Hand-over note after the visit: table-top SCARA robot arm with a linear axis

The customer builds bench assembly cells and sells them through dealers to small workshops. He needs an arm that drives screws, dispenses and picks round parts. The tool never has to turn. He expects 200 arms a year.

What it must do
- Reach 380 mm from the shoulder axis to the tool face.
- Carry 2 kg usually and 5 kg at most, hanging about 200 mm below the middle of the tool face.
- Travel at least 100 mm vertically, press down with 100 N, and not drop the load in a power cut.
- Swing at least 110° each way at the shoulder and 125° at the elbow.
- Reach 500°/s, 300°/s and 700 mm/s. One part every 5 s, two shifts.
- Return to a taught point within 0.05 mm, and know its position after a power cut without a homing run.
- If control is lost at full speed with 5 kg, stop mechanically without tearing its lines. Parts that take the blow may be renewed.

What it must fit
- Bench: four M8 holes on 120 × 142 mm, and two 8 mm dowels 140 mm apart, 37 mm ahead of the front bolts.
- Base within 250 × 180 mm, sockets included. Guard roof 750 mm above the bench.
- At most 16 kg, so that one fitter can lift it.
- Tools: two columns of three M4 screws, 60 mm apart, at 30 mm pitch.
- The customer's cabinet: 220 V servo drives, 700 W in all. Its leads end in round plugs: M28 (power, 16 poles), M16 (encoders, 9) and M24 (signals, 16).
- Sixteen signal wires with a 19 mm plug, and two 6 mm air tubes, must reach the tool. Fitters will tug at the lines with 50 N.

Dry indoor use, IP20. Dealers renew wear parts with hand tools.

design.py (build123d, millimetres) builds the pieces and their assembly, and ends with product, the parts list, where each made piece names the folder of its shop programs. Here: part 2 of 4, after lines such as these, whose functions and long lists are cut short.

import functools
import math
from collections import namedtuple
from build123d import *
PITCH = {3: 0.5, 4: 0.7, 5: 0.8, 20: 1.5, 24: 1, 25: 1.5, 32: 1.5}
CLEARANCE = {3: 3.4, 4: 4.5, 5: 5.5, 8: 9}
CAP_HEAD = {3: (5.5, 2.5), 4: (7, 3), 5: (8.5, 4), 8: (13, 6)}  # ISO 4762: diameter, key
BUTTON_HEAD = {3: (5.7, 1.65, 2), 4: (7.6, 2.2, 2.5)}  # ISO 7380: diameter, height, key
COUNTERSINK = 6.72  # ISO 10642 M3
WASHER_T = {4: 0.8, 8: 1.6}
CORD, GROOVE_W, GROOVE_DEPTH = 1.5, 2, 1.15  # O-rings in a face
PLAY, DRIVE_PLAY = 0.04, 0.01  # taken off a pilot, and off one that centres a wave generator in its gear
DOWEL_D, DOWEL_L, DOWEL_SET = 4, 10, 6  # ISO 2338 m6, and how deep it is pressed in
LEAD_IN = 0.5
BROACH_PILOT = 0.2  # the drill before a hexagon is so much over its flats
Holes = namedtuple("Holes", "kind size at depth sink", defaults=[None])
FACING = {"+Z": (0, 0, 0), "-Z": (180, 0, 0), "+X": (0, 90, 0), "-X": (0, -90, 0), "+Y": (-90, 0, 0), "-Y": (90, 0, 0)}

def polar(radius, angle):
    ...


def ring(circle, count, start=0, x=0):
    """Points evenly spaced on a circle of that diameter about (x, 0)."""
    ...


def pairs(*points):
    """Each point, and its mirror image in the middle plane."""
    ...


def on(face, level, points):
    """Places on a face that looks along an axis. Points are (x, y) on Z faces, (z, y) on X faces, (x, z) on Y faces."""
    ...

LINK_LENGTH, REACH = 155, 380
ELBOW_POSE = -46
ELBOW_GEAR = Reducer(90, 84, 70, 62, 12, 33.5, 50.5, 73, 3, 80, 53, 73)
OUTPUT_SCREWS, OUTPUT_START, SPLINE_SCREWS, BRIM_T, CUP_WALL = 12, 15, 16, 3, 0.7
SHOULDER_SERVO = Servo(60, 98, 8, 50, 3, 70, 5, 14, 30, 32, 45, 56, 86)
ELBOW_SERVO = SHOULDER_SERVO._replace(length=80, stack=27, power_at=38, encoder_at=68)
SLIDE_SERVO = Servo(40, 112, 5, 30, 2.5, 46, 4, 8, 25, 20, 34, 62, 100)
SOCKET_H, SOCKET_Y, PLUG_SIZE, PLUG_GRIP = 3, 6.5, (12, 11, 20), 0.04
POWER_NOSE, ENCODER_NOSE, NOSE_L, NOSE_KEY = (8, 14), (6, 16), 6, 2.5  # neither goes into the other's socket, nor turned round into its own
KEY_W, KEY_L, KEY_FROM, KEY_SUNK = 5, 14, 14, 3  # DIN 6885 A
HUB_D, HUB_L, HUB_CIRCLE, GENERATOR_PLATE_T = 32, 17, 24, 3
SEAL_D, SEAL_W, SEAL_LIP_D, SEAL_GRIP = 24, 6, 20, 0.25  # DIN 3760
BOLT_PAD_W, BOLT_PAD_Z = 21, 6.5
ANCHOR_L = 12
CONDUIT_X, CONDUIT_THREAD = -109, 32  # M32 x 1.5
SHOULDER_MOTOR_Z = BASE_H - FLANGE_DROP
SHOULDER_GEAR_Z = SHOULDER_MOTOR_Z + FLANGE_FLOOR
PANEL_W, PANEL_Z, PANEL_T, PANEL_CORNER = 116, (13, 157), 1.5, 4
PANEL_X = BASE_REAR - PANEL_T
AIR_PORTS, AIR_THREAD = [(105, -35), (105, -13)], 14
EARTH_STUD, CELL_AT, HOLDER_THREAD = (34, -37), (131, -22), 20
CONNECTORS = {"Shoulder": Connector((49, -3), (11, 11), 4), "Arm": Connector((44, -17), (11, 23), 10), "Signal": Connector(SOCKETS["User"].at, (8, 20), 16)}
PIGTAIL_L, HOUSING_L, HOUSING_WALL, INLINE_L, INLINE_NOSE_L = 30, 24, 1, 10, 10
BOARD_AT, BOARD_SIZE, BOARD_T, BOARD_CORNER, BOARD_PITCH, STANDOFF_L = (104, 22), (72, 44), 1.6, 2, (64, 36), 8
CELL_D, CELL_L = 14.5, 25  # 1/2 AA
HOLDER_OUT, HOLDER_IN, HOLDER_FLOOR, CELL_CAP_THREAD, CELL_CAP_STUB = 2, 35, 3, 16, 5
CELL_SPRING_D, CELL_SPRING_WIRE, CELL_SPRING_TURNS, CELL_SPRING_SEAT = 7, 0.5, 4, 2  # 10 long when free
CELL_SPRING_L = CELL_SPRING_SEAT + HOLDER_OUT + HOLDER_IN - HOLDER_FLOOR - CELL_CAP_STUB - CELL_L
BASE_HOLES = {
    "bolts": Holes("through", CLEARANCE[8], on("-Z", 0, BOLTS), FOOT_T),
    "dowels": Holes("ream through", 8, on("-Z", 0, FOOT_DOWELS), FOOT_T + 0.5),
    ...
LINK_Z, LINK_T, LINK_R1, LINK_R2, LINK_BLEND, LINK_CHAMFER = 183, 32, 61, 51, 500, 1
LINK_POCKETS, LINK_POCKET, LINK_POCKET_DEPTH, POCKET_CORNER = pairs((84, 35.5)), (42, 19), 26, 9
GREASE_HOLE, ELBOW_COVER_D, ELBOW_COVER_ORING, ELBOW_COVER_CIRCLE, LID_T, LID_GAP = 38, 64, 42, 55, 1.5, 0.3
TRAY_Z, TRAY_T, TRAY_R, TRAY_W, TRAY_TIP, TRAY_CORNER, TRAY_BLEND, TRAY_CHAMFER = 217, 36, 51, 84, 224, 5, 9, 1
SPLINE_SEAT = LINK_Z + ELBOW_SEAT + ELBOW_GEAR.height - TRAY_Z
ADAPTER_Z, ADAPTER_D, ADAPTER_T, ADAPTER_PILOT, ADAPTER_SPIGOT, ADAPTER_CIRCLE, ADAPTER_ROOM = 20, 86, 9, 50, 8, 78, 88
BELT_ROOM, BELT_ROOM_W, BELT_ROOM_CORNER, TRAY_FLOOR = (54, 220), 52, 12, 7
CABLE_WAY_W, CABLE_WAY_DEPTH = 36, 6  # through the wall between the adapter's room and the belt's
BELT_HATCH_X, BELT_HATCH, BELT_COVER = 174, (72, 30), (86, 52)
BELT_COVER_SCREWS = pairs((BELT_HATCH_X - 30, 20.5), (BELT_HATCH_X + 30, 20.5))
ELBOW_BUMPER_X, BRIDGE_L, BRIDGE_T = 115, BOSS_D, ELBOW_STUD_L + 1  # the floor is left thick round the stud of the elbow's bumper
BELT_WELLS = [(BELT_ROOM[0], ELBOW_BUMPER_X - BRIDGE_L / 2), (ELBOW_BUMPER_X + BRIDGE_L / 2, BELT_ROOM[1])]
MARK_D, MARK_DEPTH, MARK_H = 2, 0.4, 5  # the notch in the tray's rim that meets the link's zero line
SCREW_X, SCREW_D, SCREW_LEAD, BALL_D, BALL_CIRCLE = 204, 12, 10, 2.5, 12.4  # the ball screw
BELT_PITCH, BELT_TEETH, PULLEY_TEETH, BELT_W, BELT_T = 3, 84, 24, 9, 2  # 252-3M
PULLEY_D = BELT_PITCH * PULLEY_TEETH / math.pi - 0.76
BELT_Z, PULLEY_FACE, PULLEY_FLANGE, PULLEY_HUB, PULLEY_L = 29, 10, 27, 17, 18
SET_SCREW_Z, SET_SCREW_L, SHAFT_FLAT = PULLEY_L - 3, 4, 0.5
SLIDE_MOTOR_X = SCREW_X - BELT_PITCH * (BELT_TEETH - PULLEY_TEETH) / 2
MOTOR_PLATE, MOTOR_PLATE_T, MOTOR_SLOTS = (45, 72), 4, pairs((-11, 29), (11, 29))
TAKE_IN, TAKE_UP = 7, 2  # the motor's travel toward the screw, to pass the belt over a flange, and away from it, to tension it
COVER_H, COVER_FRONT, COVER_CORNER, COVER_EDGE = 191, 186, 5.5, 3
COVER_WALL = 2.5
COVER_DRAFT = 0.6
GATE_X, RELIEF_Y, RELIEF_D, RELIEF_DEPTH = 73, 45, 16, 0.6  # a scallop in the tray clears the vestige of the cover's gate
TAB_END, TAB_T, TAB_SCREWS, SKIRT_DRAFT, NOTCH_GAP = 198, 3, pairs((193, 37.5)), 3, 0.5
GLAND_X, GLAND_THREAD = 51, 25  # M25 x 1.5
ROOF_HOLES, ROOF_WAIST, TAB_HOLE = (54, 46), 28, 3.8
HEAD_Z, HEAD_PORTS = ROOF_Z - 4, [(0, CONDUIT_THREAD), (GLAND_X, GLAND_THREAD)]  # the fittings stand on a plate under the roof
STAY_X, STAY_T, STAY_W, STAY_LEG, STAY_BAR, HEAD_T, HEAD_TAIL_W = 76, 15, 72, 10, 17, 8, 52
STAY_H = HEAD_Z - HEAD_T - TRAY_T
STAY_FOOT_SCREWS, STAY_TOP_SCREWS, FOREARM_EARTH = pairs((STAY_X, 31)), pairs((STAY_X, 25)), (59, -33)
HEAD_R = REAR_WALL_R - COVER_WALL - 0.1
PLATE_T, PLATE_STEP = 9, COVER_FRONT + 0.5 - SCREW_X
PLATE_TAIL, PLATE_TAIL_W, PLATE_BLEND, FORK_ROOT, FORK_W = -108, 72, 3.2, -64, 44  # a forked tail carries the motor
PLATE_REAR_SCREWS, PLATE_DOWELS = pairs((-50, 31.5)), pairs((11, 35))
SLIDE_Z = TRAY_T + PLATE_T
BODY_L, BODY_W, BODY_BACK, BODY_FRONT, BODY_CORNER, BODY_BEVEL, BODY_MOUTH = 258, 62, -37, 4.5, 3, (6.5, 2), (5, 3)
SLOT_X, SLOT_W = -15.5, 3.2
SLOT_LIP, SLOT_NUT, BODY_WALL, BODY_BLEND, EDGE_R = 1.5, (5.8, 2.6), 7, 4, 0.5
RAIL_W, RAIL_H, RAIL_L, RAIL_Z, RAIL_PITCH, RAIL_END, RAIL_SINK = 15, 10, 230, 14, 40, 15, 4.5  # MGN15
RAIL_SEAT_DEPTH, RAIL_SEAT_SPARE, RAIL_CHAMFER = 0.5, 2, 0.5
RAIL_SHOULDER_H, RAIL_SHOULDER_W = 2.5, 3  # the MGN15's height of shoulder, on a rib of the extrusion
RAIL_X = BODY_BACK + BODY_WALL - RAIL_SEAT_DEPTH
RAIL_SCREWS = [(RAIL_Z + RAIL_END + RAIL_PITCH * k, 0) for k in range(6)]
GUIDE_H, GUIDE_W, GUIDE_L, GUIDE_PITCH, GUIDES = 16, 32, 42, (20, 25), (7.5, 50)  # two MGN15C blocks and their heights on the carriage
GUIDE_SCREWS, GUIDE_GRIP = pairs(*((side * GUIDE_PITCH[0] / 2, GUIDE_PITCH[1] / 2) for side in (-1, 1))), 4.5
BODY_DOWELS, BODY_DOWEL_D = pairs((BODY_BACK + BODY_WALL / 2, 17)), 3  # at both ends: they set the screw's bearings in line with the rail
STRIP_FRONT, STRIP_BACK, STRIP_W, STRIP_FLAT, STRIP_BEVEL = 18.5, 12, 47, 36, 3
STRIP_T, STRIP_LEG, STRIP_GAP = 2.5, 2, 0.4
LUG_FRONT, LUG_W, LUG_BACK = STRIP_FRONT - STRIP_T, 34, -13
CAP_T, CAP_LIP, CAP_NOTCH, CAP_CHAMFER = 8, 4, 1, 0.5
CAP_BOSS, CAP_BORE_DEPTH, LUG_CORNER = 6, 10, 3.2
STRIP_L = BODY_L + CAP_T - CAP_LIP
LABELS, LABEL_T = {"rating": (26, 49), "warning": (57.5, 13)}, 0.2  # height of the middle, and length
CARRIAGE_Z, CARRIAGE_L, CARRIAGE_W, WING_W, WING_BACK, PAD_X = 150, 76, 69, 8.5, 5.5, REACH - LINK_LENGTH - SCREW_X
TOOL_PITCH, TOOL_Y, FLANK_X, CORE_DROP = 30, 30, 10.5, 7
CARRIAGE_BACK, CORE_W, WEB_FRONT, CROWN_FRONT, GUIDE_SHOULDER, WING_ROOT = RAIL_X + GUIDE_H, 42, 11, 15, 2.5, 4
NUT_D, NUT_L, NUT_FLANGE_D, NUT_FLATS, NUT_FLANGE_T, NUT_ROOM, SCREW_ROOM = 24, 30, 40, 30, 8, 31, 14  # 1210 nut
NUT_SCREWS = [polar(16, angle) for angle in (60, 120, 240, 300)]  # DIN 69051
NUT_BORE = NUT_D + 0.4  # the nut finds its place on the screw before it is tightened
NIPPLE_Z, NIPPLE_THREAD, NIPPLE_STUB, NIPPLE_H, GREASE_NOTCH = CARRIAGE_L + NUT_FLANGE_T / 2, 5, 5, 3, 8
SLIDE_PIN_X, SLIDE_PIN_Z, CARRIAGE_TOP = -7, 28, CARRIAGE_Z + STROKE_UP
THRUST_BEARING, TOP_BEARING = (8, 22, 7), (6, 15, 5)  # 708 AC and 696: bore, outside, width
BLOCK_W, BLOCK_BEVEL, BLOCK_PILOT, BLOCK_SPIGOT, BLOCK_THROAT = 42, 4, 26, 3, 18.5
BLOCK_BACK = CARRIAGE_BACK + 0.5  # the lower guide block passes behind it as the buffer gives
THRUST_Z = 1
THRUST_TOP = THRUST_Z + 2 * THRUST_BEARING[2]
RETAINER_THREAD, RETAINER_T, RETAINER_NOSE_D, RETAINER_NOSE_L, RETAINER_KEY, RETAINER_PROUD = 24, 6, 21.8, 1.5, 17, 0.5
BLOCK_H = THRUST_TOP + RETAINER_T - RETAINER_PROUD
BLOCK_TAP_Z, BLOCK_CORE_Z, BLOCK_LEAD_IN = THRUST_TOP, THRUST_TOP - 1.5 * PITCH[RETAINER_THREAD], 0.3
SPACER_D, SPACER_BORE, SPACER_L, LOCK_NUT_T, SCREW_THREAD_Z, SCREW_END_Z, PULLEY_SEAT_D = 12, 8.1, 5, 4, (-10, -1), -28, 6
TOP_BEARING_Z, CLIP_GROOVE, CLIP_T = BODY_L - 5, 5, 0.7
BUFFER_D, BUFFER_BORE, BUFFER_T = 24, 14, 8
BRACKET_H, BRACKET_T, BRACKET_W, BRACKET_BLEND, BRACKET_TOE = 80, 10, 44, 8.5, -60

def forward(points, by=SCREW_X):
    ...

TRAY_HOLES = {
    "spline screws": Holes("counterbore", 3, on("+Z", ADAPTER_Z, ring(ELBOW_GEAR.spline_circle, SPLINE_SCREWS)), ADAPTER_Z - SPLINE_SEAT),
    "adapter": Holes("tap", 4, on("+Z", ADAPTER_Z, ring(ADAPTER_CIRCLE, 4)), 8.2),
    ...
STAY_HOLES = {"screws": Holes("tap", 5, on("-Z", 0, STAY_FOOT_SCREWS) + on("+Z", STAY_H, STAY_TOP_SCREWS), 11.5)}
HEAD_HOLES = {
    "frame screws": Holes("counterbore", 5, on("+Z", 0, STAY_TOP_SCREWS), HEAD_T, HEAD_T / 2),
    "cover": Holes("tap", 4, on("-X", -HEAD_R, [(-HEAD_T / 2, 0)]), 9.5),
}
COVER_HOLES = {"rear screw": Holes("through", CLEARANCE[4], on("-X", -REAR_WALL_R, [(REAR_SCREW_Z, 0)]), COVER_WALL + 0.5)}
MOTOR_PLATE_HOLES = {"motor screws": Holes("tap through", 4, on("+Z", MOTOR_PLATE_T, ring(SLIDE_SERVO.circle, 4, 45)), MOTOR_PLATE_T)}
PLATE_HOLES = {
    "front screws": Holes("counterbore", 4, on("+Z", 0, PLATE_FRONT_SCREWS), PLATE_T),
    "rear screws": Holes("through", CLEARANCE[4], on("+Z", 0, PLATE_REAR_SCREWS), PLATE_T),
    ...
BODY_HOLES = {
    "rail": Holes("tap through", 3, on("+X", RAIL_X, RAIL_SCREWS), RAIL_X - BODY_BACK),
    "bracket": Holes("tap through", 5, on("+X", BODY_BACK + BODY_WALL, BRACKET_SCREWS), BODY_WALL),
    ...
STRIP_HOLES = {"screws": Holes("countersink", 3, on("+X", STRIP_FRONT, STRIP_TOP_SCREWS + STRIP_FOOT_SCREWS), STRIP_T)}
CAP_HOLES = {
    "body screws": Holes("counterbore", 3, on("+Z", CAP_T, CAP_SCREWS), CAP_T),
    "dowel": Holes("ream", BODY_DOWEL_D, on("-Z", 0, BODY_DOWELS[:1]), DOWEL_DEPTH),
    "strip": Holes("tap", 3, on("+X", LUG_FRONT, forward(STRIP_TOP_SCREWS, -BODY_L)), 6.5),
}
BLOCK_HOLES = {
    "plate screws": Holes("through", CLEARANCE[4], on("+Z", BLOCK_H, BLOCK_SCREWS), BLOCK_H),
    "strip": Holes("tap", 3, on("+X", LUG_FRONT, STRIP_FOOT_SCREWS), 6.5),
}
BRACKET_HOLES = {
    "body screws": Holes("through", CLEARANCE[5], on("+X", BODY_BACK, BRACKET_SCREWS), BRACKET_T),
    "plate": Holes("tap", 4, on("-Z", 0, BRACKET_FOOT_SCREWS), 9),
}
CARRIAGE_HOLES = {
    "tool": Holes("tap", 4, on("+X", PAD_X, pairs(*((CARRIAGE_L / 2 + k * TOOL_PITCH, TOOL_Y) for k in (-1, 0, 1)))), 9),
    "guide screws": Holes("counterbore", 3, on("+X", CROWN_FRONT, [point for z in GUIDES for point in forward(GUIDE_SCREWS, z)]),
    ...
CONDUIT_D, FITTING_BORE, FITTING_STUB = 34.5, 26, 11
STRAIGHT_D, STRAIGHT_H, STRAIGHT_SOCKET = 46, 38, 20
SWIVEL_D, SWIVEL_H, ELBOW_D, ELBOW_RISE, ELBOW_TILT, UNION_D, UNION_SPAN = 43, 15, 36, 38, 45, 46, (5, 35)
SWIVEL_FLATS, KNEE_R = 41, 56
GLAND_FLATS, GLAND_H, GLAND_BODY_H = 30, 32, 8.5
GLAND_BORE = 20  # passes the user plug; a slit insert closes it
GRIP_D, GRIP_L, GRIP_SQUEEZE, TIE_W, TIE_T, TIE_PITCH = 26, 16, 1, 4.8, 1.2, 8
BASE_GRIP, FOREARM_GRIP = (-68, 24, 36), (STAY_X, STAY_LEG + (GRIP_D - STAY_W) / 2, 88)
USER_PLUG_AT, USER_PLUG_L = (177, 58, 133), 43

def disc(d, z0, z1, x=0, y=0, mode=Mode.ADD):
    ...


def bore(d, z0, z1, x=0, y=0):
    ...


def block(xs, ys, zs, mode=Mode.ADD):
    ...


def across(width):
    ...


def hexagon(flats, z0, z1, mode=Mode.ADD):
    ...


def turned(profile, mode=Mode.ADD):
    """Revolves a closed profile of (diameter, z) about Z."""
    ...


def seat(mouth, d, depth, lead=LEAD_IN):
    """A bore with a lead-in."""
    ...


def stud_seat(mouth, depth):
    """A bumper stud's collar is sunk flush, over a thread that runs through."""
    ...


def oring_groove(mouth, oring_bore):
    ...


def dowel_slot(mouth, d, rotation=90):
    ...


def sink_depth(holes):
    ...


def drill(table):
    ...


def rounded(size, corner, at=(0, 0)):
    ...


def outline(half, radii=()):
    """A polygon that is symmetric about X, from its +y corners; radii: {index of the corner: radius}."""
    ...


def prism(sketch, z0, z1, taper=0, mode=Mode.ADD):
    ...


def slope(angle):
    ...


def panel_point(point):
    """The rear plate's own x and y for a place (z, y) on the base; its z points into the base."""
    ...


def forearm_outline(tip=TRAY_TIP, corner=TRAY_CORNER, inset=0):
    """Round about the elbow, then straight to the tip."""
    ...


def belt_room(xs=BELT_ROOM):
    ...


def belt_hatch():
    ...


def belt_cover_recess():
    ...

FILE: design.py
def make_tray():
    with BuildPart() as tray:
        prism(forearm_outline(), 0, TRAY_T)
        chamfer(tray.edges().group_by(Axis.Z)[-1], TRAY_CHAMFER)
        bore(ADAPTER_ROOM, ADAPTER_Z, TRAY_T)
        bore(RELIEF_D, TRAY_T - RELIEF_DEPTH, TRAY_T, GATE_X, RELIEF_Y)
        seat(*on("+Z", ADAPTER_Z, [(0, 0)]), ADAPTER_PILOT, ADAPTER_Z, 2 * LEAD_IN)
        seat(*on("-Z", 0, [(0, 0)]), ELBOW_GEAR.spline, SPLINE_SEAT)
        oring_groove(*on("-Z", SPLINE_SEAT, [(0, 0)]), ELBOW_GEAR.spline_oring)
        prism(belt_room(), BRIDGE_T, TRAY_T, mode=Mode.SUBTRACT)
        block((0, BELT_ROOM[0] + BELT_ROOM_CORNER), across(CABLE_WAY_W), (TRAY_T - CABLE_WAY_DEPTH, TRAY_T), Mode.SUBTRACT)
        for xs in BELT_WELLS:
            prism(belt_room(xs), TRAY_FLOOR, BRIDGE_T, mode=Mode.SUBTRACT)
        stud_seat(*on("-Z", 0, [(ELBOW_BUMPER_X, 0)]), BRIDGE_T)
        bore(MARK_D, 0, MARK_H, MARK_DEPTH - TRAY_R - MARK_D / 2)
        prism(belt_hatch(), 0, TRAY_FLOOR, mode=Mode.SUBTRACT)
        prism(belt_cover_recess(), 0, LID_T, mode=Mode.SUBTRACT)
        drill(TRAY_HOLES)
    return tray.part


def make_belt_cover():
    with BuildPart() as cover:
        prism(rounded(BELT_COVER, POCKET_CORNER), 0, LID_T)
        for point in forward(BELT_COVER_SCREWS, -BELT_HATCH_X):
            bore(CLEARANCE[3], 0, LID_T, *point)
    return cover.part


def motor_plate_outline():
    with BuildSketch() as sketch:
        RectangleRounded(*MOTOR_PLATE, 3)
        Circle((SLIDE_SERVO.pilot + 0.3) / 2, mode=Mode.SUBTRACT)
        with Locations(*MOTOR_SLOTS):
            SlotCenterToCenter(TAKE_IN + TAKE_UP, CLEARANCE[4], mode=Mode.SUBTRACT)
    return sketch.sketch


def make_motor_plate():
    with BuildPart() as plate:
        prism(motor_plate_outline(), 0, MOTOR_PLATE_T)
        drill(MOTOR_PLATE_HOLES)
    return plate.part


def stay_profile(width, z0, z1, corner):
    with BuildSketch(Plane.YZ.offset(STAY_X - STAY_T / 2)) as sketch:
        with Locations((0, (z0 + z1) / 2)):
            RectangleRounded(width, z1 - z0, corner)
    return sketch.sketch


def stay_outline():
    return stay_profile(STAY_W, 0, STAY_H, EDGE_R)


def stay_window():
    """Open below, so that the lines have room to turn."""
    return stay_profile(STAY_W - 2 * STAY_LEG, -POCKET_CORNER - 1, STAY_H - STAY_BAR, POCKET_CORNER)


def make_conduit_frame():
    with BuildPart() as frame:
        extrude(stay_outline(), STAY_T)
        extrude(stay_window(), STAY_T, mode=Mode.SUBTRACT)
        drill(STAY_HOLES)
    return frame.part


def head_outline():
    """Square over the frame; its tail fits the cover's round rear wall."""
    front, tail = STAY_X + STAY_T / 2, -math.sqrt(HEAD_R ** 2 - (HEAD_TAIL_W / 2) ** 2)
    half = [(tail, HEAD_TAIL_W / 2), (front - STAY_T, STAY_W / 2), (front, STAY_W / 2)]
    with BuildSketch() as sketch:
        with BuildLine():
            Polyline(*half, *((x, -y) for x, y in reversed(half)))
            ThreePointArc((tail, -HEAD_TAIL_W / 2), (-HEAD_R, 0), half[0])
        make_face()
    return sketch.sketch


def make_conduit_plate():
    with BuildPart() as plate:
        prism(head_outline(), -HEAD_T, 0)
        for x, d in HEAD_PORTS:
            bore(d, -HEAD_T, 0, x)
        drill(HEAD_HOLES)
    return plate.part


def roof_opening():
    with BuildSketch() as sketch:
        for (x, _), d in zip(HEAD_PORTS, ROOF_HOLES):
            with Locations((x, 0)):
                Circle(d / 2)
        Rectangle(GLAND_X, ROOF_WAIST, align=(Align.MIN, Align.CENTER))
    return sketch.sketch


@functools.cache
def cover_room():
    """All that the mould's core forms: the inside, the notch for the slide, and the room under the tabs."""
    notch_x, notch_y, lean = SCREW_X + BODY_BACK - NOTCH_GAP, BODY_W / 2 + NOTCH_GAP, COVER_H * slope(COVER_DRAFT)
    with BuildPart() as room:
        prism(forearm_outline(COVER_FRONT, COVER_CORNER - COVER_WALL, COVER_WALL), 0, COVER_H - COVER_WALL, COVER_DRAFT)
        fillet(room.edges().group_by(Axis.Z)[-1], 0.8)
        loft([outline([(front, notch_y + more), (notch_x - more, notch_y + more)]).moved(Location((0, 0, z)))
              for front, more, z in ((TAB_END + 3, lean, 0), (COVER_FRONT, 0, COVER_H))], ruled=True)
        prism(outline([(TAB_END + 3, TRAY_W / 2 - COVER_WALL), (notch_x, TRAY_W / 2 - COVER_WALL)]), 0, PLATE_T, COVER_DRAFT)
        prism(outline([(TAB_END + 8, TRAY_W / 2 + 4), (COVER_FRONT - 0.5, TRAY_W / 2 + 4)]), 0, PLATE_T, SKIRT_DRAFT)
        prism(roof_opening(), COVER_H - COVER_WALL, COVER_H)
        for point in TAB_SCREWS:
            disc(TAB_HOLE, PLATE_T, PLATE_T + TAB_T, *point)
    return room.part


@functools.cache
def cover_skin():
    with BuildPart() as skin:
        prism(forearm_outline(COVER_FRONT, COVER_CORNER), 0, COVER_H, COVER_DRAFT)
        fillet(skin.edges().group_by(Axis.Z)[-1], COVER_EDGE)
        prism(forearm_outline(TAB_END), 0, PLATE_T + TAB_T, COVER_DRAFT)
    return skin.part


def make_forearm_cover():
    with BuildPart() as cover:
        add(cover_skin())
        add(cover_room(), mode=Mode.SUBTRACT)
        drill(COVER_HOLES)
    return cover.part


# ================================================================ Slide


def plate_outline():
    half = [(TRAY_TIP - SCREW_X, TRAY_W / 2), (PLATE_STEP, TRAY_W / 2), (PLATE_STEP, PLATE_TAIL_W / 2), (PLATE_TAIL, PLATE_TAIL_W / 2), (PLATE_TAIL, FORK_W / 2), (FORK_ROOT, FORK_W / 2)]
    return outline(half, {0: TRAY_CORNER, **dict.fromkeys((2, 3, 4, 5), PLATE_BLEND)})


def make_slide_plate():
    with BuildPart() as plate:
        prism(plate_outline(), -PLATE_T, 0)
        seat(Location(), BLOCK_PILOT, PLATE_T)
        dowel_slot(*on("-Z", -PLATE_T, PLATE_DOWELS[1:]), DOWEL_D)
        dowel_slot(*on("+Z", 0, BODY_DOWELS[1:]), BODY_DOWEL_D)
        drill(PLATE_HOLES)
    return plate.part


def body_section():
    """A channel with a slot for M3 nuts in each flank, and a rib on its floor that is milled to the rail's shoulder."""
    y, inner, floor = BODY_W / 2, BODY_W / 2 - BODY_WALL, BODY_BACK + BODY_WALL
    slot = [(SLOT_W / 2, y), (SLOT_W / 2, y - SLOT_LIP), (SLOT_NUT[0] / 2, y - SLOT_LIP), (SLOT_NUT[0] / 2, y - SLOT_LIP - SLOT_NUT[1])]
    half = [(floor, inner), (BODY_FRONT - BODY_MOUTH[0], inner), (BODY_FRONT, inner + BODY_MOUTH[1]), (BODY_FRONT, y - BODY_BEVEL[1]), (BODY_FRONT - BODY_BEVEL[0], y),
            *((SLOT_X + u, v) for u, v in slot), *((SLOT_X - u, v) for u, v in reversed(slot)), (BODY_BACK, y)]
    with BuildSketch() as section:
        add(outline(half, {0: BODY_BLEND, 13: BODY_CORNER, **{k: EDGE_R for k in (2, 3, *range(5, 13))}}))
        with Locations((floor, RAIL_SEAT_DEPTH - RAIL_W / 2)):
            Rectangle(RAIL_SHOULDER_H - RAIL_SEAT_DEPTH, RAIL_SHOULDER_W + RAIL_SEAT_DEPTH, align=(Align.MIN, Align.MAX))
        fillet([v for v in section.vertices() if abs(v.Y) < RAIL_W], EDGE_R)
    return section.sketch


def make_slide_body():
    with BuildPart() as body:
        prism(body_section(), 0, BODY_L)
        block((RAIL_X, RAIL_X + RAIL_SHOULDER_H), (-RAIL_W / 2, RAIL_W / 2 + RAIL_SEAT_SPARE), (0, BODY_L), Mode.SUBTRACT)
        with BuildSketch(Plane.XZ):
            with Locations((BODY_FRONT / 2, CARRIAGE_TOP + NIPPLE_Z)):
                Rectangle(BODY_FRONT + GREASE_NOTCH, GREASE_NOTCH)
        extrude(amount=-BODY_W, mode=Mode.SUBTRACT)
        drill(BODY_HOLES)
    return body.part


STRIP_OUTSIDE = [(STRIP_FRONT, STRIP_FLAT / 2), (STRIP_FRONT - STRIP_BEVEL, STRIP_W / 2), (STRIP_BACK, STRIP_W / 2)]


def strip_section():
    leg = STRIP_W / 2 - STRIP_LEG
    return outline([*STRIP_OUTSIDE, (STRIP_BACK, leg), (LUG_FRONT - 2, leg), (LUG_FRONT, LUG_W / 2 + 0.5)], {2: EDGE_R, 3: EDGE_R})


def make_cover_strip():
    with BuildPart() as strip:
        prism(strip_section(), STRIP_GAP, STRIP_L - STRIP_GAP)
        drill(STRIP_HOLES)
    return strip.part


def cap_outlines():
    """The top cap's three levels: the lip over the strip, the plate on the body, and the boss inside it."""
    y, lug = BODY_W / 2, LUG_W / 2
    flank = [(BODY_FRONT, y - BODY_BEVEL[1]), (BODY_FRONT - BODY_BEVEL[0], y), (BODY_BACK, y)]
    step = STRIP_BACK - STRIP_GAP
    return (outline([*STRIP_OUTSIDE[:2], (step, STRIP_W / 2 + 0.5), *flank], {5: BODY_CORNER}),
            outline([(LUG_FRONT, lug), (step, lug), (step, STRIP_W / 2 + 0.5), *flank], {1: LUG_CORNER, 5: BODY_CORNER}),
            outline([(LUG_FRONT, lug), (LUG_BACK, lug)], {1: LUG_CORNER}))


CAP_NOTCHES, CAP_NOTCH_D = pairs((SLOT_X, BODY_W / 2 + 2 - CAP_NOTCH)), 4


def make_top_cap():
    lip, plate, boss = cap_outlines()
    with BuildPart() as cap:
        prism(lip, CAP_T - CAP_LIP, CAP_T)
        chamfer(cap.edges().group_by(Axis.Z)[-1], CAP_CHAMFER)
        prism(plate, 0, CAP_T - CAP_LIP)
        prism(boss, -CAP_BOSS, 0)
        for point in CAP_NOTCHES:
            bore(CAP_NOTCH_D, 0, CAP_T, *point)
        seat(*on("-Z", -CAP_BOSS, [(0, 0)]), TOP_BEARING[1], CAP_BORE_DEPTH)
        dowel_slot(*on("-Z", 0, BODY_DOWELS[1:]), BODY_DOWEL_D)
        drill(CAP_HOLES)
    return cap.part


def block_outline():
    return outline([(LUG_FRONT, BLOCK_W / 2 - BLOCK_BEVEL), (LUG_FRONT - BLOCK_BEVEL, BLOCK_W / 2), (BLOCK_BACK, BLOCK_W / 2)], {2: 2})


def make_bearing_block():
    with BuildPart() as housing:
        disc(BLOCK_PILOT - PLAY / 2, -BLOCK_SPIGOT, 0)
        chamfer(housing.edges().sort_by(Axis.Z)[0], LEAD_IN)
        prism(block_outline(), 0, BLOCK_H)
        bore(RETAINER_THREAD, BLOCK_TAP_Z, BLOCK_H)
        bore(RETAINER_THREAD - PITCH[RETAINER_THREAD], BLOCK_CORE_Z, BLOCK_TAP_Z)
        seat(Location((0, 0, BLOCK_CORE_Z)), THRUST_BEARING[1], BLOCK_CORE_Z - THRUST_Z, BLOCK_LEAD_IN)
        bore(BLOCK_THROAT, -BLOCK_SPIGOT, THRUST_Z)
        drill(BLOCK_HOLES)
    return housing.part


def make_bearing_retainer():
    with BuildPart() as retainer:
        disc(RETAINER_THREAD, RETAINER_NOSE_L, RETAINER_T)
        chamfer(retainer.edges().filter_by(GeomType.CIRCLE), LEAD_IN)
        disc(RETAINER_NOSE_D, 0, RETAINER_NOSE_L)
        bore(RETAINER_KEY + BROACH_PILOT, 0, RETAINER_T)
        hexagon(RETAINER_KEY, 0, RETAINER_T, Mode.SUBTRACT)
    return retainer.part


def make_bearing_spacer():
    with BuildPart() as spacer:
        disc(SPACER_D, 0, SPACER_L)
        bore(SPACER_BORE, 0, SPACER_L)
    return spacer.part


def make_slide_buffer():
    with BuildPart() as buffer:
        disc(BUFFER_D, 0, BUFFER_T)
        bore(BUFFER_BORE, 0, BUFFER_T)
    return buffer.part


def bracket_profile():
    heel = BODY_BACK - BRACKET_T
    with BuildSketch(Plane.XZ) as sketch:
        Polygon((BRACKET_TOE, 0), (BODY_BACK, 0), (BODY_BACK, BRACKET_H), (heel, BRACKET_H), (heel, BRACKET_T + 3), (BRACKET_TOE, BRACKET_T + 3), align=None)
        fillet(sketch.vertices().sort_by_distance((heel, BRACKET_T + 3, 0))[0], BRACKET_BLEND)
    return sketch.sketch


def make_slide_bracket():
    with BuildPart() as bracket:
        extrude(bracket_profile(), BRACKET_W / 2, both=True)
        drill(BRACKET_HOLES)
    return bracket.part


def make_carriage():
    """The core runs inside the channel, the web passes behind the strip, and the wings stand beside it."""
    y, wing = CARRIAGE_W / 2, CARRIAGE_W / 2 - WING_W
    section = outline([(CROWN_FRONT, LUG_W / 2), (WEB_FRONT, LUG_W / 2), (WEB_FRONT, wing), (PAD_X, wing), (PAD_X, y), (WING_BACK, y),
                       (WING_BACK, CORE_W / 2), (CARRIAGE_BACK, CORE_W / 2)])
    with BuildPart() as carriage:
        prism(section, -CORE_DROP, CARRIAGE_L)
        with BuildSketch(Plane.YZ):
            with Locations(*((side * (CORE_W + y) / 2, -CORE_DROP) for side in (-1, 1))):
                RectangleRounded(y, 2 * CORE_DROP, WING_ROOT)
        extrude(amount=PAD_X, mode=Mode.SUBTRACT)
        block((CARRIAGE_BACK - GUIDE_SHOULDER, CARRIAGE_BACK), (-CORE_W / 2, -GUIDE_W / 2), (-CORE_DROP, CARRIAGE_L))  # both blocks are set against it
        seat(Location((0, 0, CARRIAGE_L)), NUT_BORE, NUT_ROOM)
        bore(SCREW_ROOM, -CORE_DROP, CARRIAGE_L)
        drill(CARRIAGE_HOLES)
    return carriage.part


# ================================================================ Bought drive parts


def female(size, mouths, depth):
    return [{"male": False, "d": size, "pitch": PITCH[size], "from": list(m.position), "to": list((m * Pos(0, 0, -depth)).position)} for m in mouths]


def thread(male, d, pitch, z0, z1):
    return [{"male": male, "d": d, "pitch": pitch, "from": [0, 0, z0], "to": [0, 0, z1]}]


def tapped(holes):
    return female(holes.size, holes.at, holes.depth)


def rotor_profile(servo, gap=0):
    """Shaft, magnet drum, rear journal and encoder disc."""
    shaft, drum, front, rear = servo.shaft + gap / 10, servo.rotor + gap, -servo.flange_t - 6, 8 - servo.length
    return [(shaft, front + gap), (drum, front + gap), (drum, front - servo.stack - gap), (shaft, front - servo.stack - gap),
            (shaft, rear + 2 + gap), (drum, rear + 2 + gap), (drum, rear - gap), (0, rear - gap)]


def plug_places(servo):
    return [Location((servo.frame / 2 + SOCKET_H, side * SOCKET_Y, -z)) for side, z in ((1, servo.power_at), (-1, servo.encoder_at))]


def plug_nose(size, grip=0, plane=Plane.YZ):
    """One corner is cut off as a key."""
    with BuildSketch(plane) as sketch:
        Rectangle(*(side - grip for side in size))
        chamfer(sketch.vertices().sort_by_distance((*size, 0))[0], NOSE_KEY)
    return sketch.sketch


def make_servo_case(servo):
    corners = ring(servo.circle, 4, 45)
    with BuildPart() as case:
        prism(rounded((servo.frame, servo.frame), servo.screw), -servo.length, 0)
        disc(servo.pilot - DRIVE_PLAY, 0, servo.pilot_h)
        for x, y in corners:
            bore(CLEARANCE[servo.screw], -servo.flange_t, 0, x, y)
            prism(rounded((24, 24), servo.screw, (x + math.copysign(12 - servo.screw, x), y + math.copysign(12 - servo.screw, y))),
                  -servo.length, -servo.flange_t, mode=Mode.SUBTRACT)
        turned([(0, servo.pilot_h), (servo.shaft + 0.06, servo.pilot_h), *rotor_profile(servo, 0.6)], Mode.SUBTRACT)
        with Locations(*plug_places(servo)):
            Box(SOCKET_H + 2, *PLUG_SIZE[1:], align=(Align.MAX, Align.CENTER, Align.CENTER))
        for place, nose in zip(plug_places(servo), (POWER_NOSE, ENCODER_NOSE)):
            extrude(plug_nose(nose, PLUG_GRIP).moved(place), -NOSE_L, mode=Mode.SUBTRACT)
    return case.part


def keyway(servo):
    with BuildSketch(Plane.YZ.offset(servo.shaft / 2 - KEY_SUNK)) as sketch:
        with Locations((0, KEY_FROM + KEY_L / 2)):
            SlotOverall(KEY_L, KEY_W, rotation=90)
    return sketch.sketch


SHAFT_END = Holes("tap", 4, on("+Z", SHOULDER_SERVO.shaft_l, [(0, 0)]), 11)


def make_servo_rotor(servo):
    with BuildPart() as rotor:
        turned([(0, servo.shaft_l), (servo.shaft - 1, servo.shaft_l), (servo.shaft, servo.shaft_l - LEAD_IN), *rotor_profile(servo)])
        if servo is SLIDE_SERVO:
            block((servo.shaft / 2 - SHAFT_FLAT, servo.shaft), across(servo.shaft), (5, servo.shaft_l), Mode.SUBTRACT)
        else:
            extrude(keyway(servo), KEY_W, mode=Mode.SUBTRACT)
            drill({"end": SHAFT_END})
    return rotor.part


def make_key():
    with BuildPart() as key:
        extrude(keyway(SHOULDER_SERVO), KEY_W)
    return key.part

def make_motor_plug(nose):
    with BuildPart() as plug:
        Box(*PLUG_SIZE, align=(Align.MIN, Align.CENTER, Align.CENTER))
        fillet(plug.edges().filter_by(Axis.Z).group_by(Axis.X)[-1], 3)
        extrude(plug_nose(nose), -NOSE_L)
    return plug.part


def make_shaft_seal():
    shaft, outside = SHOULDER_SERVO.shaft, SEAL_D + SEAL_GRIP
    with BuildPart() as seal:
        turned([(shaft + 1, 0), (outside, 0), (outside, SEAL_W - LEAD_IN), (SEAL_D - 1, SEAL_W), (SEAL_D - 3, SEAL_W), (SEAL_D - 3, 1.5), (shaft + 3, 1.5), (shaft + 3, SEAL_W - 1),
                (shaft, SEAL_W - 1), (shaft, SEAL_W - 2.5)])
    return seal.part


def make_circular_spline(gear):
    with BuildPart() as spline:
        disc(gear.spline - DRIVE_PLAY, 0, gear.spline_t)
        chamfer(spline.edges().sort_by(Axis.Z)[0], LEAD_IN)
        bore(gear.cup + 0.1, 0, gear.spline_t)
        drill({"screws": Holes("through", CLEARANCE[gear.screw], on("-Z", 0, ring(gear.spline_circle, SPLINE_SCREWS)), gear.spline_t)})
    return spline.part


def raceway(gear, play):
    """The crossed rollers' track, from the spline's side to the brim's."""
    middle = (gear.spline_t + gear.height - BRIM_T) / 2
    return [(gear.race + play, middle - 2.5), (gear.race + 5 + play, middle), (gear.race + play, middle + 2.5)]


def inner_ring_holes(gear):
    return Holes("tap", gear.screw, on("-Z", gear.spline_t, ring(gear.spline_circle, SPLINE_SCREWS)), 9)


def outer_ring_holes(gear):
    return Holes("tap", gear.screw, on("+Z", gear.height - BRIM_T, ring(gear.circle, OUTPUT_SCREWS, OUTPUT_START)), 12)


def make_inner_ring(gear):
    low, high = gear.spline_t, gear.height - BRIM_T - 1
    with BuildPart() as inner:
        turned([(gear.cup + 4, low), (gear.race, low), *raceway(gear, 0), (gear.race, high), (gear.cup + 4, high)])
        drill({"screws": inner_ring_holes(gear)})
    return inner.part


def make_outer_ring(gear):
    low, high = gear.spline_t + 0.5, gear.height - BRIM_T
    with BuildPart() as outer:
        turned([(gear.outer - PLAY, low), (gear.race + 0.08, low), *raceway(gear, 0.08), (gear.race + 0.08, high), (gear.outer - PLAY, high)])
        drill({"screws": outer_ring_holes(gear)})
    return outer.part


def make_flexspline(gear):
    brim, inside = gear.height - BRIM_T, gear.cup - 2 * CUP_WALL
    with BuildPart() as flexspline:
        turned([(inside, 1), (gear.cup, 1), (gear.cup, brim), (gear.outer - PLAY, brim), (gear.outer - PLAY, gear.height - LEAD_IN), (gear.outer - 1, gear.height),
                (gear.race - 4, gear.height), (gear.race - 4, brim + CUP_WALL), (inside, brim + CUP_WALL)])
        drill({"screws": Holes("through", CLEARANCE[gear.screw], on("+Z", gear.height, ring(gear.circle, OUTPUT_SCREWS, OUTPUT_START)), BRIM_T)})
    return flexspline.part


HUB_HOLES = Holes("tap", 3, on("+Z", 0, ring(HUB_CIRCLE, 3, 60)), 9)


def make_wave_generator(gear, shaft_end):
    """Its origin is the shaft's end, which lies shaft_end above the circular spline's face."""
    rim, shaft, low, high = gear.cup - 2 * CUP_WALL - 0.1, SHOULDER_SERVO.shaft, 2 - shaft_end, gear.spline_t - 2 - shaft_end
    with BuildPart() as generator:  # hub, Oldham coupling and cam are drawn as one
        disc(HUB_D, -HUB_L, 0)
        turned([(HUB_D, low + 2), (rim - 12, low + 2), (rim - 12, low), (rim, low), (rim, high), (rim - 12, high), (rim - 12, high - 2), (HUB_D, high - 2)])
        bore(shaft, -HUB_L, 0)
        block((0, shaft / 2 + KEY_W - KEY_SUNK + 0.3), across(KEY_W), (-HUB_L, 0), Mode.SUBTRACT)
        drill({"screws": HUB_HOLES})
    return generator.part


def make_oring(oring_bore):
    with BuildPart() as oring:
        Torus((oring_bore + CORD) / 2, CORD / 2)
    return oring.part


def make_bearing_ring(size, outer):
    d, outside, width = size
    middle, rim = d + 0.32 * (outside - d), outside - 0.2 * (outside - d)
    with BuildPart() as bearing_ring:
        if outer:
            turned([(outside, 0), (outside, width), (rim, width), (rim, width - 0.4), (middle + 0.06, width - 0.4), (middle + 0.06, 0.4), (rim, 0.4), (rim, 0)])
        else:
            turned([(d, 0), (middle, 0), (middle, width), (d, width)])
    return bearing_ring.part


def make_ball_screw():
    """Rolled 12 x 10, right-handed, with machined ends."""
    journal, top, clip = THRUST_BEARING[0], TOP_BEARING[0], TOP_BEARING_Z + TOP_BEARING[2]
    with BuildPart() as track:
        with BuildLine():
            Helix(SCREW_LEAD, SCREW_LEAD, BALL_CIRCLE / 2)
        with BuildSketch(Plane.XZ):
            with Locations((BALL_CIRCLE / 2, 0)):
                Circle(BALL_D / 2)
        sweep(is_frenet=True)
    with BuildPart() as screw:
        turned([(0, SCREW_END_Z), (PULLEY_SEAT_D - 1, SCREW_END_Z), (PULLEY_SEAT_D, SCREW_END_Z + LEAD_IN), (PULLEY_SEAT_D, SCREW_THREAD_Z[0]),
                (journal, SCREW_THREAD_Z[0]), (journal, THRUST_TOP), (SCREW_D, THRUST_TOP), (SCREW_D, TOP_BEARING_Z - 1), (top + 2.5, TOP_BEARING_Z - 1),
                (top + 2.5, TOP_BEARING_Z), (top, TOP_BEARING_Z), (top, clip), (CLIP_GROOVE, clip), (CLIP_GROOVE, clip + CLIP_T + 0.05),
                (top, clip + CLIP_T + 0.05), (top, clip + 2.5), (top - 1, clip + 3), (0, clip + 3)])
        block((PULLEY_SEAT_D / 2 - SHAFT_FLAT, PULLEY_SEAT_D), across(PULLEY_SEAT_D), (SCREW_END_Z, SCREW_THREAD_Z[0] - 1), Mode.SUBTRACT)
        with Locations(*(Location((0, 0, z), (0, 0, 90)) for z in range(THRUST_TOP + 3, TOP_BEARING_Z - SCREW_LEAD - 2, SCREW_LEAD))):
            add(track.part, mode=Mode.SUBTRACT)
    return screw.part


NUT_PORT = Holes("tap", NIPPLE_THREAD, on("+Y", NUT_FLANGE_D / 2, [(0, NUT_FLANGE_T / 2)]), NIPPLE_STUB + 1.5)


def make_ball_nut():
    with BuildPart() as nut:
        disc(NUT_FLANGE_D, 0, NUT_FLANGE_T)
        block(across(NUT_FLATS), across(NUT_FLANGE_D + 1), (0, NUT_FLANGE_T), Mode.INTERSECT)
        disc(NUT_D - PLAY, -NUT_L, 0)
        bore(SCREW_D + 0.06, -NUT_L, NUT_FLANGE_T)
        drill({"screws": Holes("through", CLEARANCE[4], on("+Z", NUT_FLANGE_T, NUT_SCREWS), NUT_FLANGE_T), "grease port": NUT_PORT})
        with BuildSketch(Plane.XZ.rotated((0, 0, 10)).offset(NUT_FLANGE_D / 2)):  # the near port is shut by a socket plug
            with Locations((0, NUT_FLANGE_T / 2)):
                RegularPolygon(1.5, 6, major_radius=False)
        extrude(amount=-3, mode=Mode.SUBTRACT)
    return nut.part


def make_grease_nipple():
    with BuildPart() as nipple:
        shank(NIPPLE_THREAD, NIPPLE_STUB)
        hexagon(7, 0, NIPPLE_H)
        turned([(0, NIPPLE_H), (5.5, NIPPLE_H), (2, 1), (2, -NIPPLE_STUB), (0, -NIPPLE_STUB)], Mode.SUBTRACT)
    return nipple.part


def rail_section(play=0):
    y = RAIL_W / 2 + play
    return outline([(RAIL_H + play, y), (8.5, y), (7, y - 1.2), (5.5, y), (RAIL_CHAMFER, y), (0, y - RAIL_CHAMFER)])


def make_guide_rail():
    with BuildPart() as rail:
        prism(rail_section(), 0, RAIL_L)
        drill({"screws": Holes("counterbore", 3, on("+X", RAIL_H, forward(RAIL_SCREWS, -RAIL_Z)), RAIL_H, RAIL_SINK)})
    return rail.part


GUIDE_HOLES = Holes("tap", 3, on("+X", GUIDE_H, GUIDE_SCREWS), 4)


def make_guide_block():
    with BuildPart() as guide:
        block((4, GUIDE_H), across(GUIDE_W), across(GUIDE_L - 15))
        block((4, GUIDE_H - 0.5), across(GUIDE_W - 1), across(GUIDE_L))
        prism(rail_section(0.04), *across(GUIDE_L), mode=Mode.SUBTRACT)
        drill({"screws": GUIDE_HOLES})
    return guide.part


def pulley_set_screws(shaft):
    return Holes("tap through", 3, on("+X", PULLEY_HUB / 2, [(SET_SCREW_Z, 0)]) + on("+Y", PULLEY_HUB / 2, [(0, SET_SCREW_Z)]), (PULLEY_HUB - shaft) / 2 + 0.5)


def make_pulley(shaft):
    with BuildPart() as pulley:
        with BuildSketch(Plane.XY.offset(1)):
            Circle(PULLEY_D / 2)
            with PolarLocations(PULLEY_D / 2 - 0.3, PULLEY_TEETH):
                Circle(0.95, mode=Mode.SUBTRACT)
        extrude(amount=PULLEY_FACE)
        for z in (0, PULLEY_FACE + 1):
            disc(PULLEY_FLANGE, z, z + 1)
        disc(PULLEY_HUB, 0, PULLEY_L)
        bore(shaft, 0, PULLEY_L)
        drill({"set screws": pulley_set_screws(shaft)})
    return pulley.part


def make_belt():
    with BuildPart() as belt:
        with BuildSketch():
            SlotCenterToCenter(SCREW_X - SLIDE_MOTOR_X, PULLEY_D + 2 * BELT_T)
            SlotCenterToCenter(SCREW_X - SLIDE_MOTOR_X, PULLEY_D, mode=Mode.SUBTRACT)
        extrude(amount=BELT_W)
    return belt.part


# ================================================================ Bought fittings and electrics


def make_straight_fitting():
    with BuildPart() as fitting:
        turned([(FITTING_BORE, -FITTING_STUB), (CONDUIT_THREAD, -FITTING_STUB), (CONDUIT_THREAD, 0), (STRAIGHT_D, 0), (STRAIGHT_D, 4), (STRAIGHT_D - 1.5, 5),
                (STRAIGHT_D - 1.5, STRAIGHT_H - 5), (STRAIGHT_D, STRAIGHT_H - 4), (STRAIGHT_D, STRAIGHT_H - 1), (STRAIGHT_D - 2, STRAIGHT_H),
                (CONDUIT_D + 1.5, STRAIGHT_H), (CONDUIT_D + 1.5, STRAIGHT_H - STRAIGHT_SOCKET), (FITTING_BORE, STRAIGHT_H - STRAIGHT_SOCKET - 4)])
        with Locations((0, 0, STRAIGHT_H - 13)):
            with PolarLocations(STRAIGHT_D / 2, 4, 15):  # the catches that grip the corrugation
                Box(6, 15, 11, mode=Mode.SUBTRACT)
                with Locations((-1.5, 0, 1.5)):
                    Box(3, 11, 8)
    return fitting.part


def make_swivel_base():
    with BuildPart() as swivel:
        turned([(FITTING_BORE, -FITTING_STUB), (CONDUIT_THREAD, -FITTING_STUB), (CONDUIT_THREAD, 0), (SWIVEL_D, 0), (SWIVEL_D, SWIVEL_H - 4), (SWIVEL_D - 3, SWIVEL_H),
                (CONDUIT_THREAD + 0.1, SWIVEL_H), (CONDUIT_THREAD + 0.1, 6.1), (ELBOW_D + 0.1, 6.1), (ELBOW_D + 0.1, 2.9), (FITTING_BORE, 2.9)])
        block(across(SWIVEL_FLATS), across(SWIVEL_D + 1), (-FITTING_STUB, SWIVEL_H), Mode.INTERSECT)
        turned([(SWIVEL_FLATS - 1, SWIVEL_H - 6), (SWIVEL_D, SWIVEL_H - 6), (SWIVEL_D, SWIVEL_H - 5), (SWIVEL_FLATS - 1, SWIVEL_H - 5)], Mode.SUBTRACT)
    return swivel.part


UNION = Location((0, 0, ELBOW_RISE), (0, -ELBOW_TILT, 0))


def make_swivel_elbow():
    low, high = UNION_SPAN
    with BuildPart() as union:
        turned([(0, 0), (ELBOW_D - 0.5, 0), (ELBOW_D - 0.5, low), (UNION_D - 2, low), (UNION_D, low + 1), (UNION_D, low + 4), (UNION_D - 2, low + 5),
                (UNION_D - 2, high - 3), (UNION_D - 6, high), (0, high)])
        with Locations((0, 0, (low + high) / 2 + 1)):
            with PolarLocations(UNION_D / 2 - 0.8, 16):
                Box(2, 3, high - low - 10)
        bore(CONDUIT_D + 1.5, high - STRAIGHT_SOCKET, high)
    with BuildPart() as elbow:
        turned([(0, 3), (ELBOW_D, 3), (ELBOW_D, 6), (CONDUIT_THREAD, 6), (CONDUIT_THREAD, SWIVEL_H + 0.1), (SWIVEL_D - 3, SWIVEL_H + 0.1),
                (SWIVEL_D - 3, SWIVEL_H + 6), (ELBOW_D - 0.5, SWIVEL_H + 8), (ELBOW_D - 0.5, ELBOW_RISE), (0, ELBOW_RISE)])
        with Locations((0, 0, ELBOW_RISE)):
            Sphere(ELBOW_D / 2)
        add(union.part.moved(UNION))
        with BuildLine():
            FilletPolyline((0, 0, 0), (0, 0, ELBOW_RISE), (UNION * Pos(0, 0, high)).position, radius=KNEE_R)
        with BuildSketch():
            Circle(FITTING_BORE / 2)
        sweep(mode=Mode.SUBTRACT)
    return elbow.part


def make_gland():
    corners = GLAND_FLATS + 3.5
    with BuildPart() as gland:
        disc(corners, 0, GLAND_H)
        fillet(gland.edges().sort_by(Axis.Z)[-1], 6)
        hexagon(GLAND_FLATS + 1, 0, GLAND_H, Mode.INTERSECT)
        turned([(d, GLAND_BODY_H + z) for d, z in ((GLAND_THREAD + 2, 0), (corners + 1, 0), (corners + 1, 1.5), (GLAND_THREAD + 2, 1.5))], Mode.SUBTRACT)
        disc(GLAND_THREAD, -FITTING_STUB, 0)
        bore(GLAND_BORE, -FITTING_STUB, GLAND_H)
    return gland.part


def make_insert(d, length, lanes, sizes):
    """Each lane is slit to the outside, so that the insert is laid round lines that have their plugs on; the slits are not drawn"""
    with BuildPart() as insert:
        disc(d + GRIP_SQUEEZE, 0, length)
        for point, size in zip(lanes, sizes):
            bore(size, 0, length, *point)
    return insert.part


def make_cable_tie(blend=0):
    """Drawn tight round a harness grip, and round the post or leg that stands beside it, whose corners have that blend."""
    r, corner = GRIP_D / 2, (GRIP_D / 2 + STAY_LEG - blend, STAY_T / 2 - blend)
    leaves = math.degrees(math.atan2(corner[1], corner[0]) + math.acos((r - blend) / math.hypot(*corner)))
    with BuildSketch() as inside:
        Circle(r - blend)
        add(outline([corner, polar(r - blend, leaves)]))
        if blend:
            offset(amount=blend)
    with BuildPart() as tie:
        with BuildSketch(Plane.XY.offset(-TIE_W / 2)):
            add(inside.sketch)
            offset(amount=TIE_T)
            add(inside.sketch, mode=Mode.SUBTRACT)
        extrude(amount=TIE_W)
        block((-r - 6, -r - TIE_T / 2), across(7), across(TIE_W + 2))
    return tie.part


def inline_nose(connector, grip=0):
    """It stands where the housing ends, and reaches back into it."""
    return plug_nose([side - 2 * HOUSING_WALL for side in connector.size], grip, Plane.XY.offset(HOUSING_L))


def make_inline_socket(connector):
    with BuildPart() as socket:
        prism(rounded(connector.size, 0.5), 0, HOUSING_L)
        extrude(inline_nose(connector, PLUG_GRIP), -INLINE_NOSE_L, mode=Mode.SUBTRACT)
    return socket.part


def make_inline_plug(connector):
    with BuildPart() as plug:
        prism(rounded(connector.size, 0.5), HOUSING_L, HOUSING_L + INLINE_L)
        extrude(inline_nose(connector), -INLINE_NOSE_L)
    return plug.part


def make_nut(d, flats, t):
    with BuildPart() as nut:
        hexagon(flats, 0, t)
        bore(d, 0, t)
    return nut.part


def make_user_plug():
    with BuildPart() as plug:
        turned([(0, 0), (11, 0), (11, 8), (16, 10), (16, USER_PLUG_L - 19), (19, USER_PLUG_L - 19), (19, USER_PLUG_L - 9), (18, USER_PLUG_L - 8),
                (13, USER_PLUG_L - 8), (13, USER_PLUG_L), (10.5, USER_PLUG_L), (10.5, USER_PLUG_L - 2), (0, USER_PLUG_L - 2)])
        with Locations((0, 0, USER_PLUG_L - 14)):
            with PolarLocations(9.7, 24):  # the coupling ring's knurl
                Cylinder(0.6, 10, mode=Mode.SUBTRACT)
    return plug.part


SOCKET_OUT, SOCKET_IN, BULKHEAD_OUT, BULKHEAD_IN = 12, 13, 14, 16


def make_panel_socket(shell):
    d = shell.thread
    with BuildPart() as socket:
        turned([(0, SOCKET_IN), (d - 4, SOCKET_IN), (d - 4, SOCKET_IN - 4), (d, SOCKET_IN - 4), (d, 0), (d + 5, 0), (d + 5, -2), (d, -2), (d, -SOCKET_OUT),
                (d - 4, -SOCKET_OUT), (d - 4, -2), (0, -2)])
        block((d / 2 - 3, d / 2 - 1), across(2), (-SOCKET_OUT, -2))  # its key
        for point in (point for circle, count in shell.rings for point in ring(circle, count)):
            disc(1, 3 - SOCKET_OUT, -2, *point)
    return socket.part


def make_air_bulkhead():
    with BuildPart() as bulkhead:
        turned([(6, BULKHEAD_IN), (11, BULKHEAD_IN), (11, BULKHEAD_IN - 3), (AIR_THREAD, BULKHEAD_IN - 3), (AIR_THREAD, 0), (12, 0), (12, 4 - BULKHEAD_OUT),
                (8, 4 - BULKHEAD_OUT), (8, 2 - BULKHEAD_OUT), (11, 2 - BULKHEAD_OUT), (11, -BULKHEAD_OUT), (6, -BULKHEAD_OUT)])
        hexagon(17, -5, 0)
        bore(6, -BULKHEAD_OUT, BULKHEAD_IN)
    return bulkhead.part


def make_cell_holder():
    """Opens outward, so that the cell is changed with the base shut."""
    d, room, mouth = HOLDER_THREAD, CELL_D + 0.3, CELL_CAP_STUB - HOLDER_OUT
    with BuildPart() as holder:
        turned([(0, HOLDER_IN), (d - 2, HOLDER_IN), (d - 2, 9), (d, 9), (d, 0), (d + 5, 0), (d + 5, -HOLDER_OUT), (CELL_CAP_THREAD, -HOLDER_OUT), (CELL_CAP_THREAD, mouth + 1.5),
                (room, mouth + 1.5), (room, HOLDER_IN - HOLDER_FLOOR), (0, HOLDER_IN - HOLDER_FLOOR)])
    return holder.part


def make_cell_cap():
    with BuildPart() as cap:
        disc(CELL_CAP_THREAD, -CELL_CAP_STUB, 0)
        disc(HOLDER_THREAD + 2, 0, 4)
        block(across(HOLDER_THREAD - 4), across(2), (2, 4), Mode.SUBTRACT)
        bore(CELL_SPRING_D + CELL_SPRING_WIRE, -CELL_CAP_STUB, CELL_SPRING_SEAT - CELL_CAP_STUB)
    return cap.part


def make_cell_spring():
    rise = CELL_SPRING_L - CELL_SPRING_WIRE
    with BuildPart() as spring:
        with BuildLine() as coil:
            Helix(rise / CELL_SPRING_TURNS, rise, CELL_SPRING_D / 2, center=(0, 0, CELL_SPRING_WIRE / 2))
        with BuildSketch(Plane(coil.line @ 0, z_dir=coil.line % 0)):
            Circle(CELL_SPRING_WIRE / 2)
        sweep(is_frenet=True)
    return spring.part


def make_cell():
    with BuildPart() as cell:
        disc(CELL_D, 0, CELL_L - 1)
        disc(4.5, CELL_L - 1, CELL_L)
    return cell.part


LUG_T, LUG_L = 0.8, 14


def make_ring_terminal():
    with BuildPart() as terminal:
        disc(8, 0, LUG_T)
        block((0, LUG_L), across(4), (0, LUG_T))
        block((LUG_L - 6, LUG_L), across(4), (0, 4))
        bore(4.3, 0, LUG_T)
    return terminal.part


def make_label(length):
    with BuildPart() as label:
        prism(rounded((length, STRIP_FLAT - 1), 1), 0, LABEL_T)
    return label.part


# ================================================================ Fasteners


def shank(d, length):
    turned([(0, 0), (d, 0), (d, 0.12 * d - length), (0.76 * d, -length), (0, -length)])


@functools.cache
def make_cap_screw(d, length):
    head, key = CAP_HEAD[d]
    with BuildPart() as screw:
        shank(d, length)
        turned([(0, 0), (head, 0), (head, 0.9 * d), (head - 0.2 * d, d), (0, d)])
        hexagon(key, 0.45 * d, d, Mode.SUBTRACT)
    return screw.part


@functools.cache
def make_button_screw(d, length):
    head, height, key = BUTTON_HEAD[d]
    with BuildPart() as screw:
        shank(d, length)
        turned([(0, 0), (head, 0), (head, 0.15 * height), (0.9 * head, 0.4 * height), (0.5 * head, height), (0, height)])
        hexagon(key, 0.35 * height, height, Mode.SUBTRACT)
    return screw.part


def make_countersunk_screw(length):
    with BuildPart() as screw:
        shank(3, length)
        turned([(0, 0), (COUNTERSINK, 0), (3, (3 - COUNTERSINK) / 2), (0, (3 - COUNTERSINK) / 2)])
        hexagon(2, -1.1, 0, Mode.SUBTRACT)
    return screw.part


def make_set_screw(length):
    with BuildPart() as screw:
        shank(3, length)
        hexagon(1.5, -2, 0, Mode.SUBTRACT)
    return screw.part


def make_sleeve(d, inside, length):
    """Washers, standoffs, studs and dowels."""
    with BuildPart() as sleeve:
        disc(d, 0, length)
        if inside:
            bore(inside, 0, length)
        else:
            chamfer(sleeve.edges().filter_by(GeomType.CIRCLE), 0.4)
    return sleeve.part


def make_e_clip():
    with BuildPart() as clip:
        disc(11, 0, CLIP_T)
        bore(CLIP_GROOVE, 0, CLIP_T)
        block((0, 6), across(4.1), (0, CLIP_T), Mode.SUBTRACT)
    return clip.part


# ================================================================ Places

FLIP = Rot(180, 0, 0)
BASE = Location((0, 0, ANCHOR_L - BOLT_PAD_Z - WASHER_T[8]))
SHOULDER_MOTOR = BASE * Pos(0, 0, SHOULDER_MOTOR_Z)
SHOULDER_CASE = SHOULDER_MOTOR * Rot(0, 0, 180)
SHOULDER_UNIT = BASE * Pos(0, 0, SHOULDER_GEAR_Z)
LINK = BASE * Pos(0, 0, LINK_Z)
FOREARM = BASE * Location((LINK_LENGTH, 0, TRAY_Z), (0, 0, ELBOW_POSE))
ELBOW_MOTOR = FOREARM * Pos(0, 0, ADAPTER_Z + ADAPTER_T) * FLIP
ELBOW_UNIT = FOREARM * Pos(0, 0, SPLINE_SEAT) * FLIP
ELBOW_OUTPUT = BASE * Pos(LINK_LENGTH, 0, TRAY_Z + SPLINE_SEAT) * FLIP
TRAY_TOP = FOREARM * Pos(0, 0, TRAY_T)
HEAD = FOREARM * Pos(0, 0, HEAD_Z)
SWIVEL = BASE * Pos(LINK_LENGTH, 0, TRAY_Z + HEAD_Z)
SLIDE = FOREARM * Pos(SCREW_X, 0, SLIDE_Z)
CARRIAGE = SLIDE * Pos(0, 0, CARRIAGE_Z)
MOTOR_SEAT = FOREARM * Pos(SLIDE_MOTOR_X, 0, SLIDE_Z)
SLIDE_MOTOR = MOTOR_SEAT * Pos(0, 0, MOTOR_PLATE_T) * FLIP
SLIDE_CASE = SLIDE_MOTOR * Rot(0, 0, -90)
MOTOR_PULLEY, SCREW_PULLEY = (FOREARM * Pos(x, 0, BELT_Z) * turn * Pos(0, 0, -1 - PULLEY_FACE / 2) for x, turn in ((SLIDE_MOTOR_X, Rot()), (SCREW_X, FLIP)))
PANEL = BASE * Plane((PANEL_X, 0, sum(PANEL_Z) / 2), x_dir=(0, 1, 0), z_dir=(1, 0, 0)).location
BOARD = PANEL * Pos(*panel_point(BOARD_AT), STANDOFF_L) * Rot(0, 0, 90)
CELL_HOLDER = PANEL * Pos(*panel_point(CELL_AT), 0)
EARTHS = [PANEL * Location((*panel_point(EARTH_STUD), PANEL_T), (0, 0, 90)), *(BASE * mouth * Rot(0, 0, -90) for mouth in BASE_HOLES["earth"].at),
          TRAY_TOP * Location((*FOREARM_EARTH, 0), (0, 0, 180))]
GRIPS = [BASE * Pos(*BASE_GRIP), FOREARM * Pos(*FOREARM_GRIP) * Rot(0, 0, -ELBOW_POSE) * Rot(0, 180, 0)]  # z runs along the harness, from the base on
POST_TIES, FRAME_TIES = ([frame * Pos(*grip) * Location((0, 0, side * z + side * GRIP_L / 2), (0, 0, side * 90)) for z in across(TIE_PITCH)]
                         for frame, grip, side in ((BASE, BASE_GRIP, 1), (FOREARM, FOREARM_GRIP, -1)))
INLINE = {name: PANEL * Pos(*panel_point(connector.at), SOCKET_IN + PIGTAIL_L) for name, connector in CONNECTORS.items()}
USER_PLUG = FOREARM * Location(USER_PLUG_AT, FACING["+X"])
SHAFT_TIP = Pos(0, 0, SHOULDER_SERVO.shaft_l)
MOTOR_PLUGS, ENCODER_PLUGS = zip(*([case * place for place in plug_places(servo)] for case, servo in ((SHOULDER_CASE, SHOULDER_SERVO), (ELBOW_MOTOR, ELBOW_SERVO), (SLIDE_CASE, SLIDE_SERVO))))


def sunk(frame, holes):
    """Where the screws' heads bear in a set of counterbores."""
    return [frame * mouth * Pos(0, 0, -sink_depth(holes)) for mouth in holes.at]


def over(frame, holes, grip):
    """Where the heads bear on a piece of that thickness that lies on a set of holes."""
    return [frame * mouth * Pos(0, 0, grip) for mouth in holes.at]


def standing(frame, points, z):
    return [frame * place for place in on("+Z", z, points)]


def in_panel(points, z=0):
    return standing(PANEL, map(panel_point, points), z)


def in_groove(face):
    return face * Pos(0, 0, -GROOVE_DEPTH / 2)


def bend(start, radius, angle, toward=0):
    """Three places along an arc that leaves start along its z, and turns toward that bearing."""
    plane = Rot(0, 0, toward)
    return [start * plane * Pos(radius, 0, 0) * Rot(0, angle * k / 3, 0) * Pos(-radius, 0, 0) * plane.inverse() for k in (1, 2, 3)]
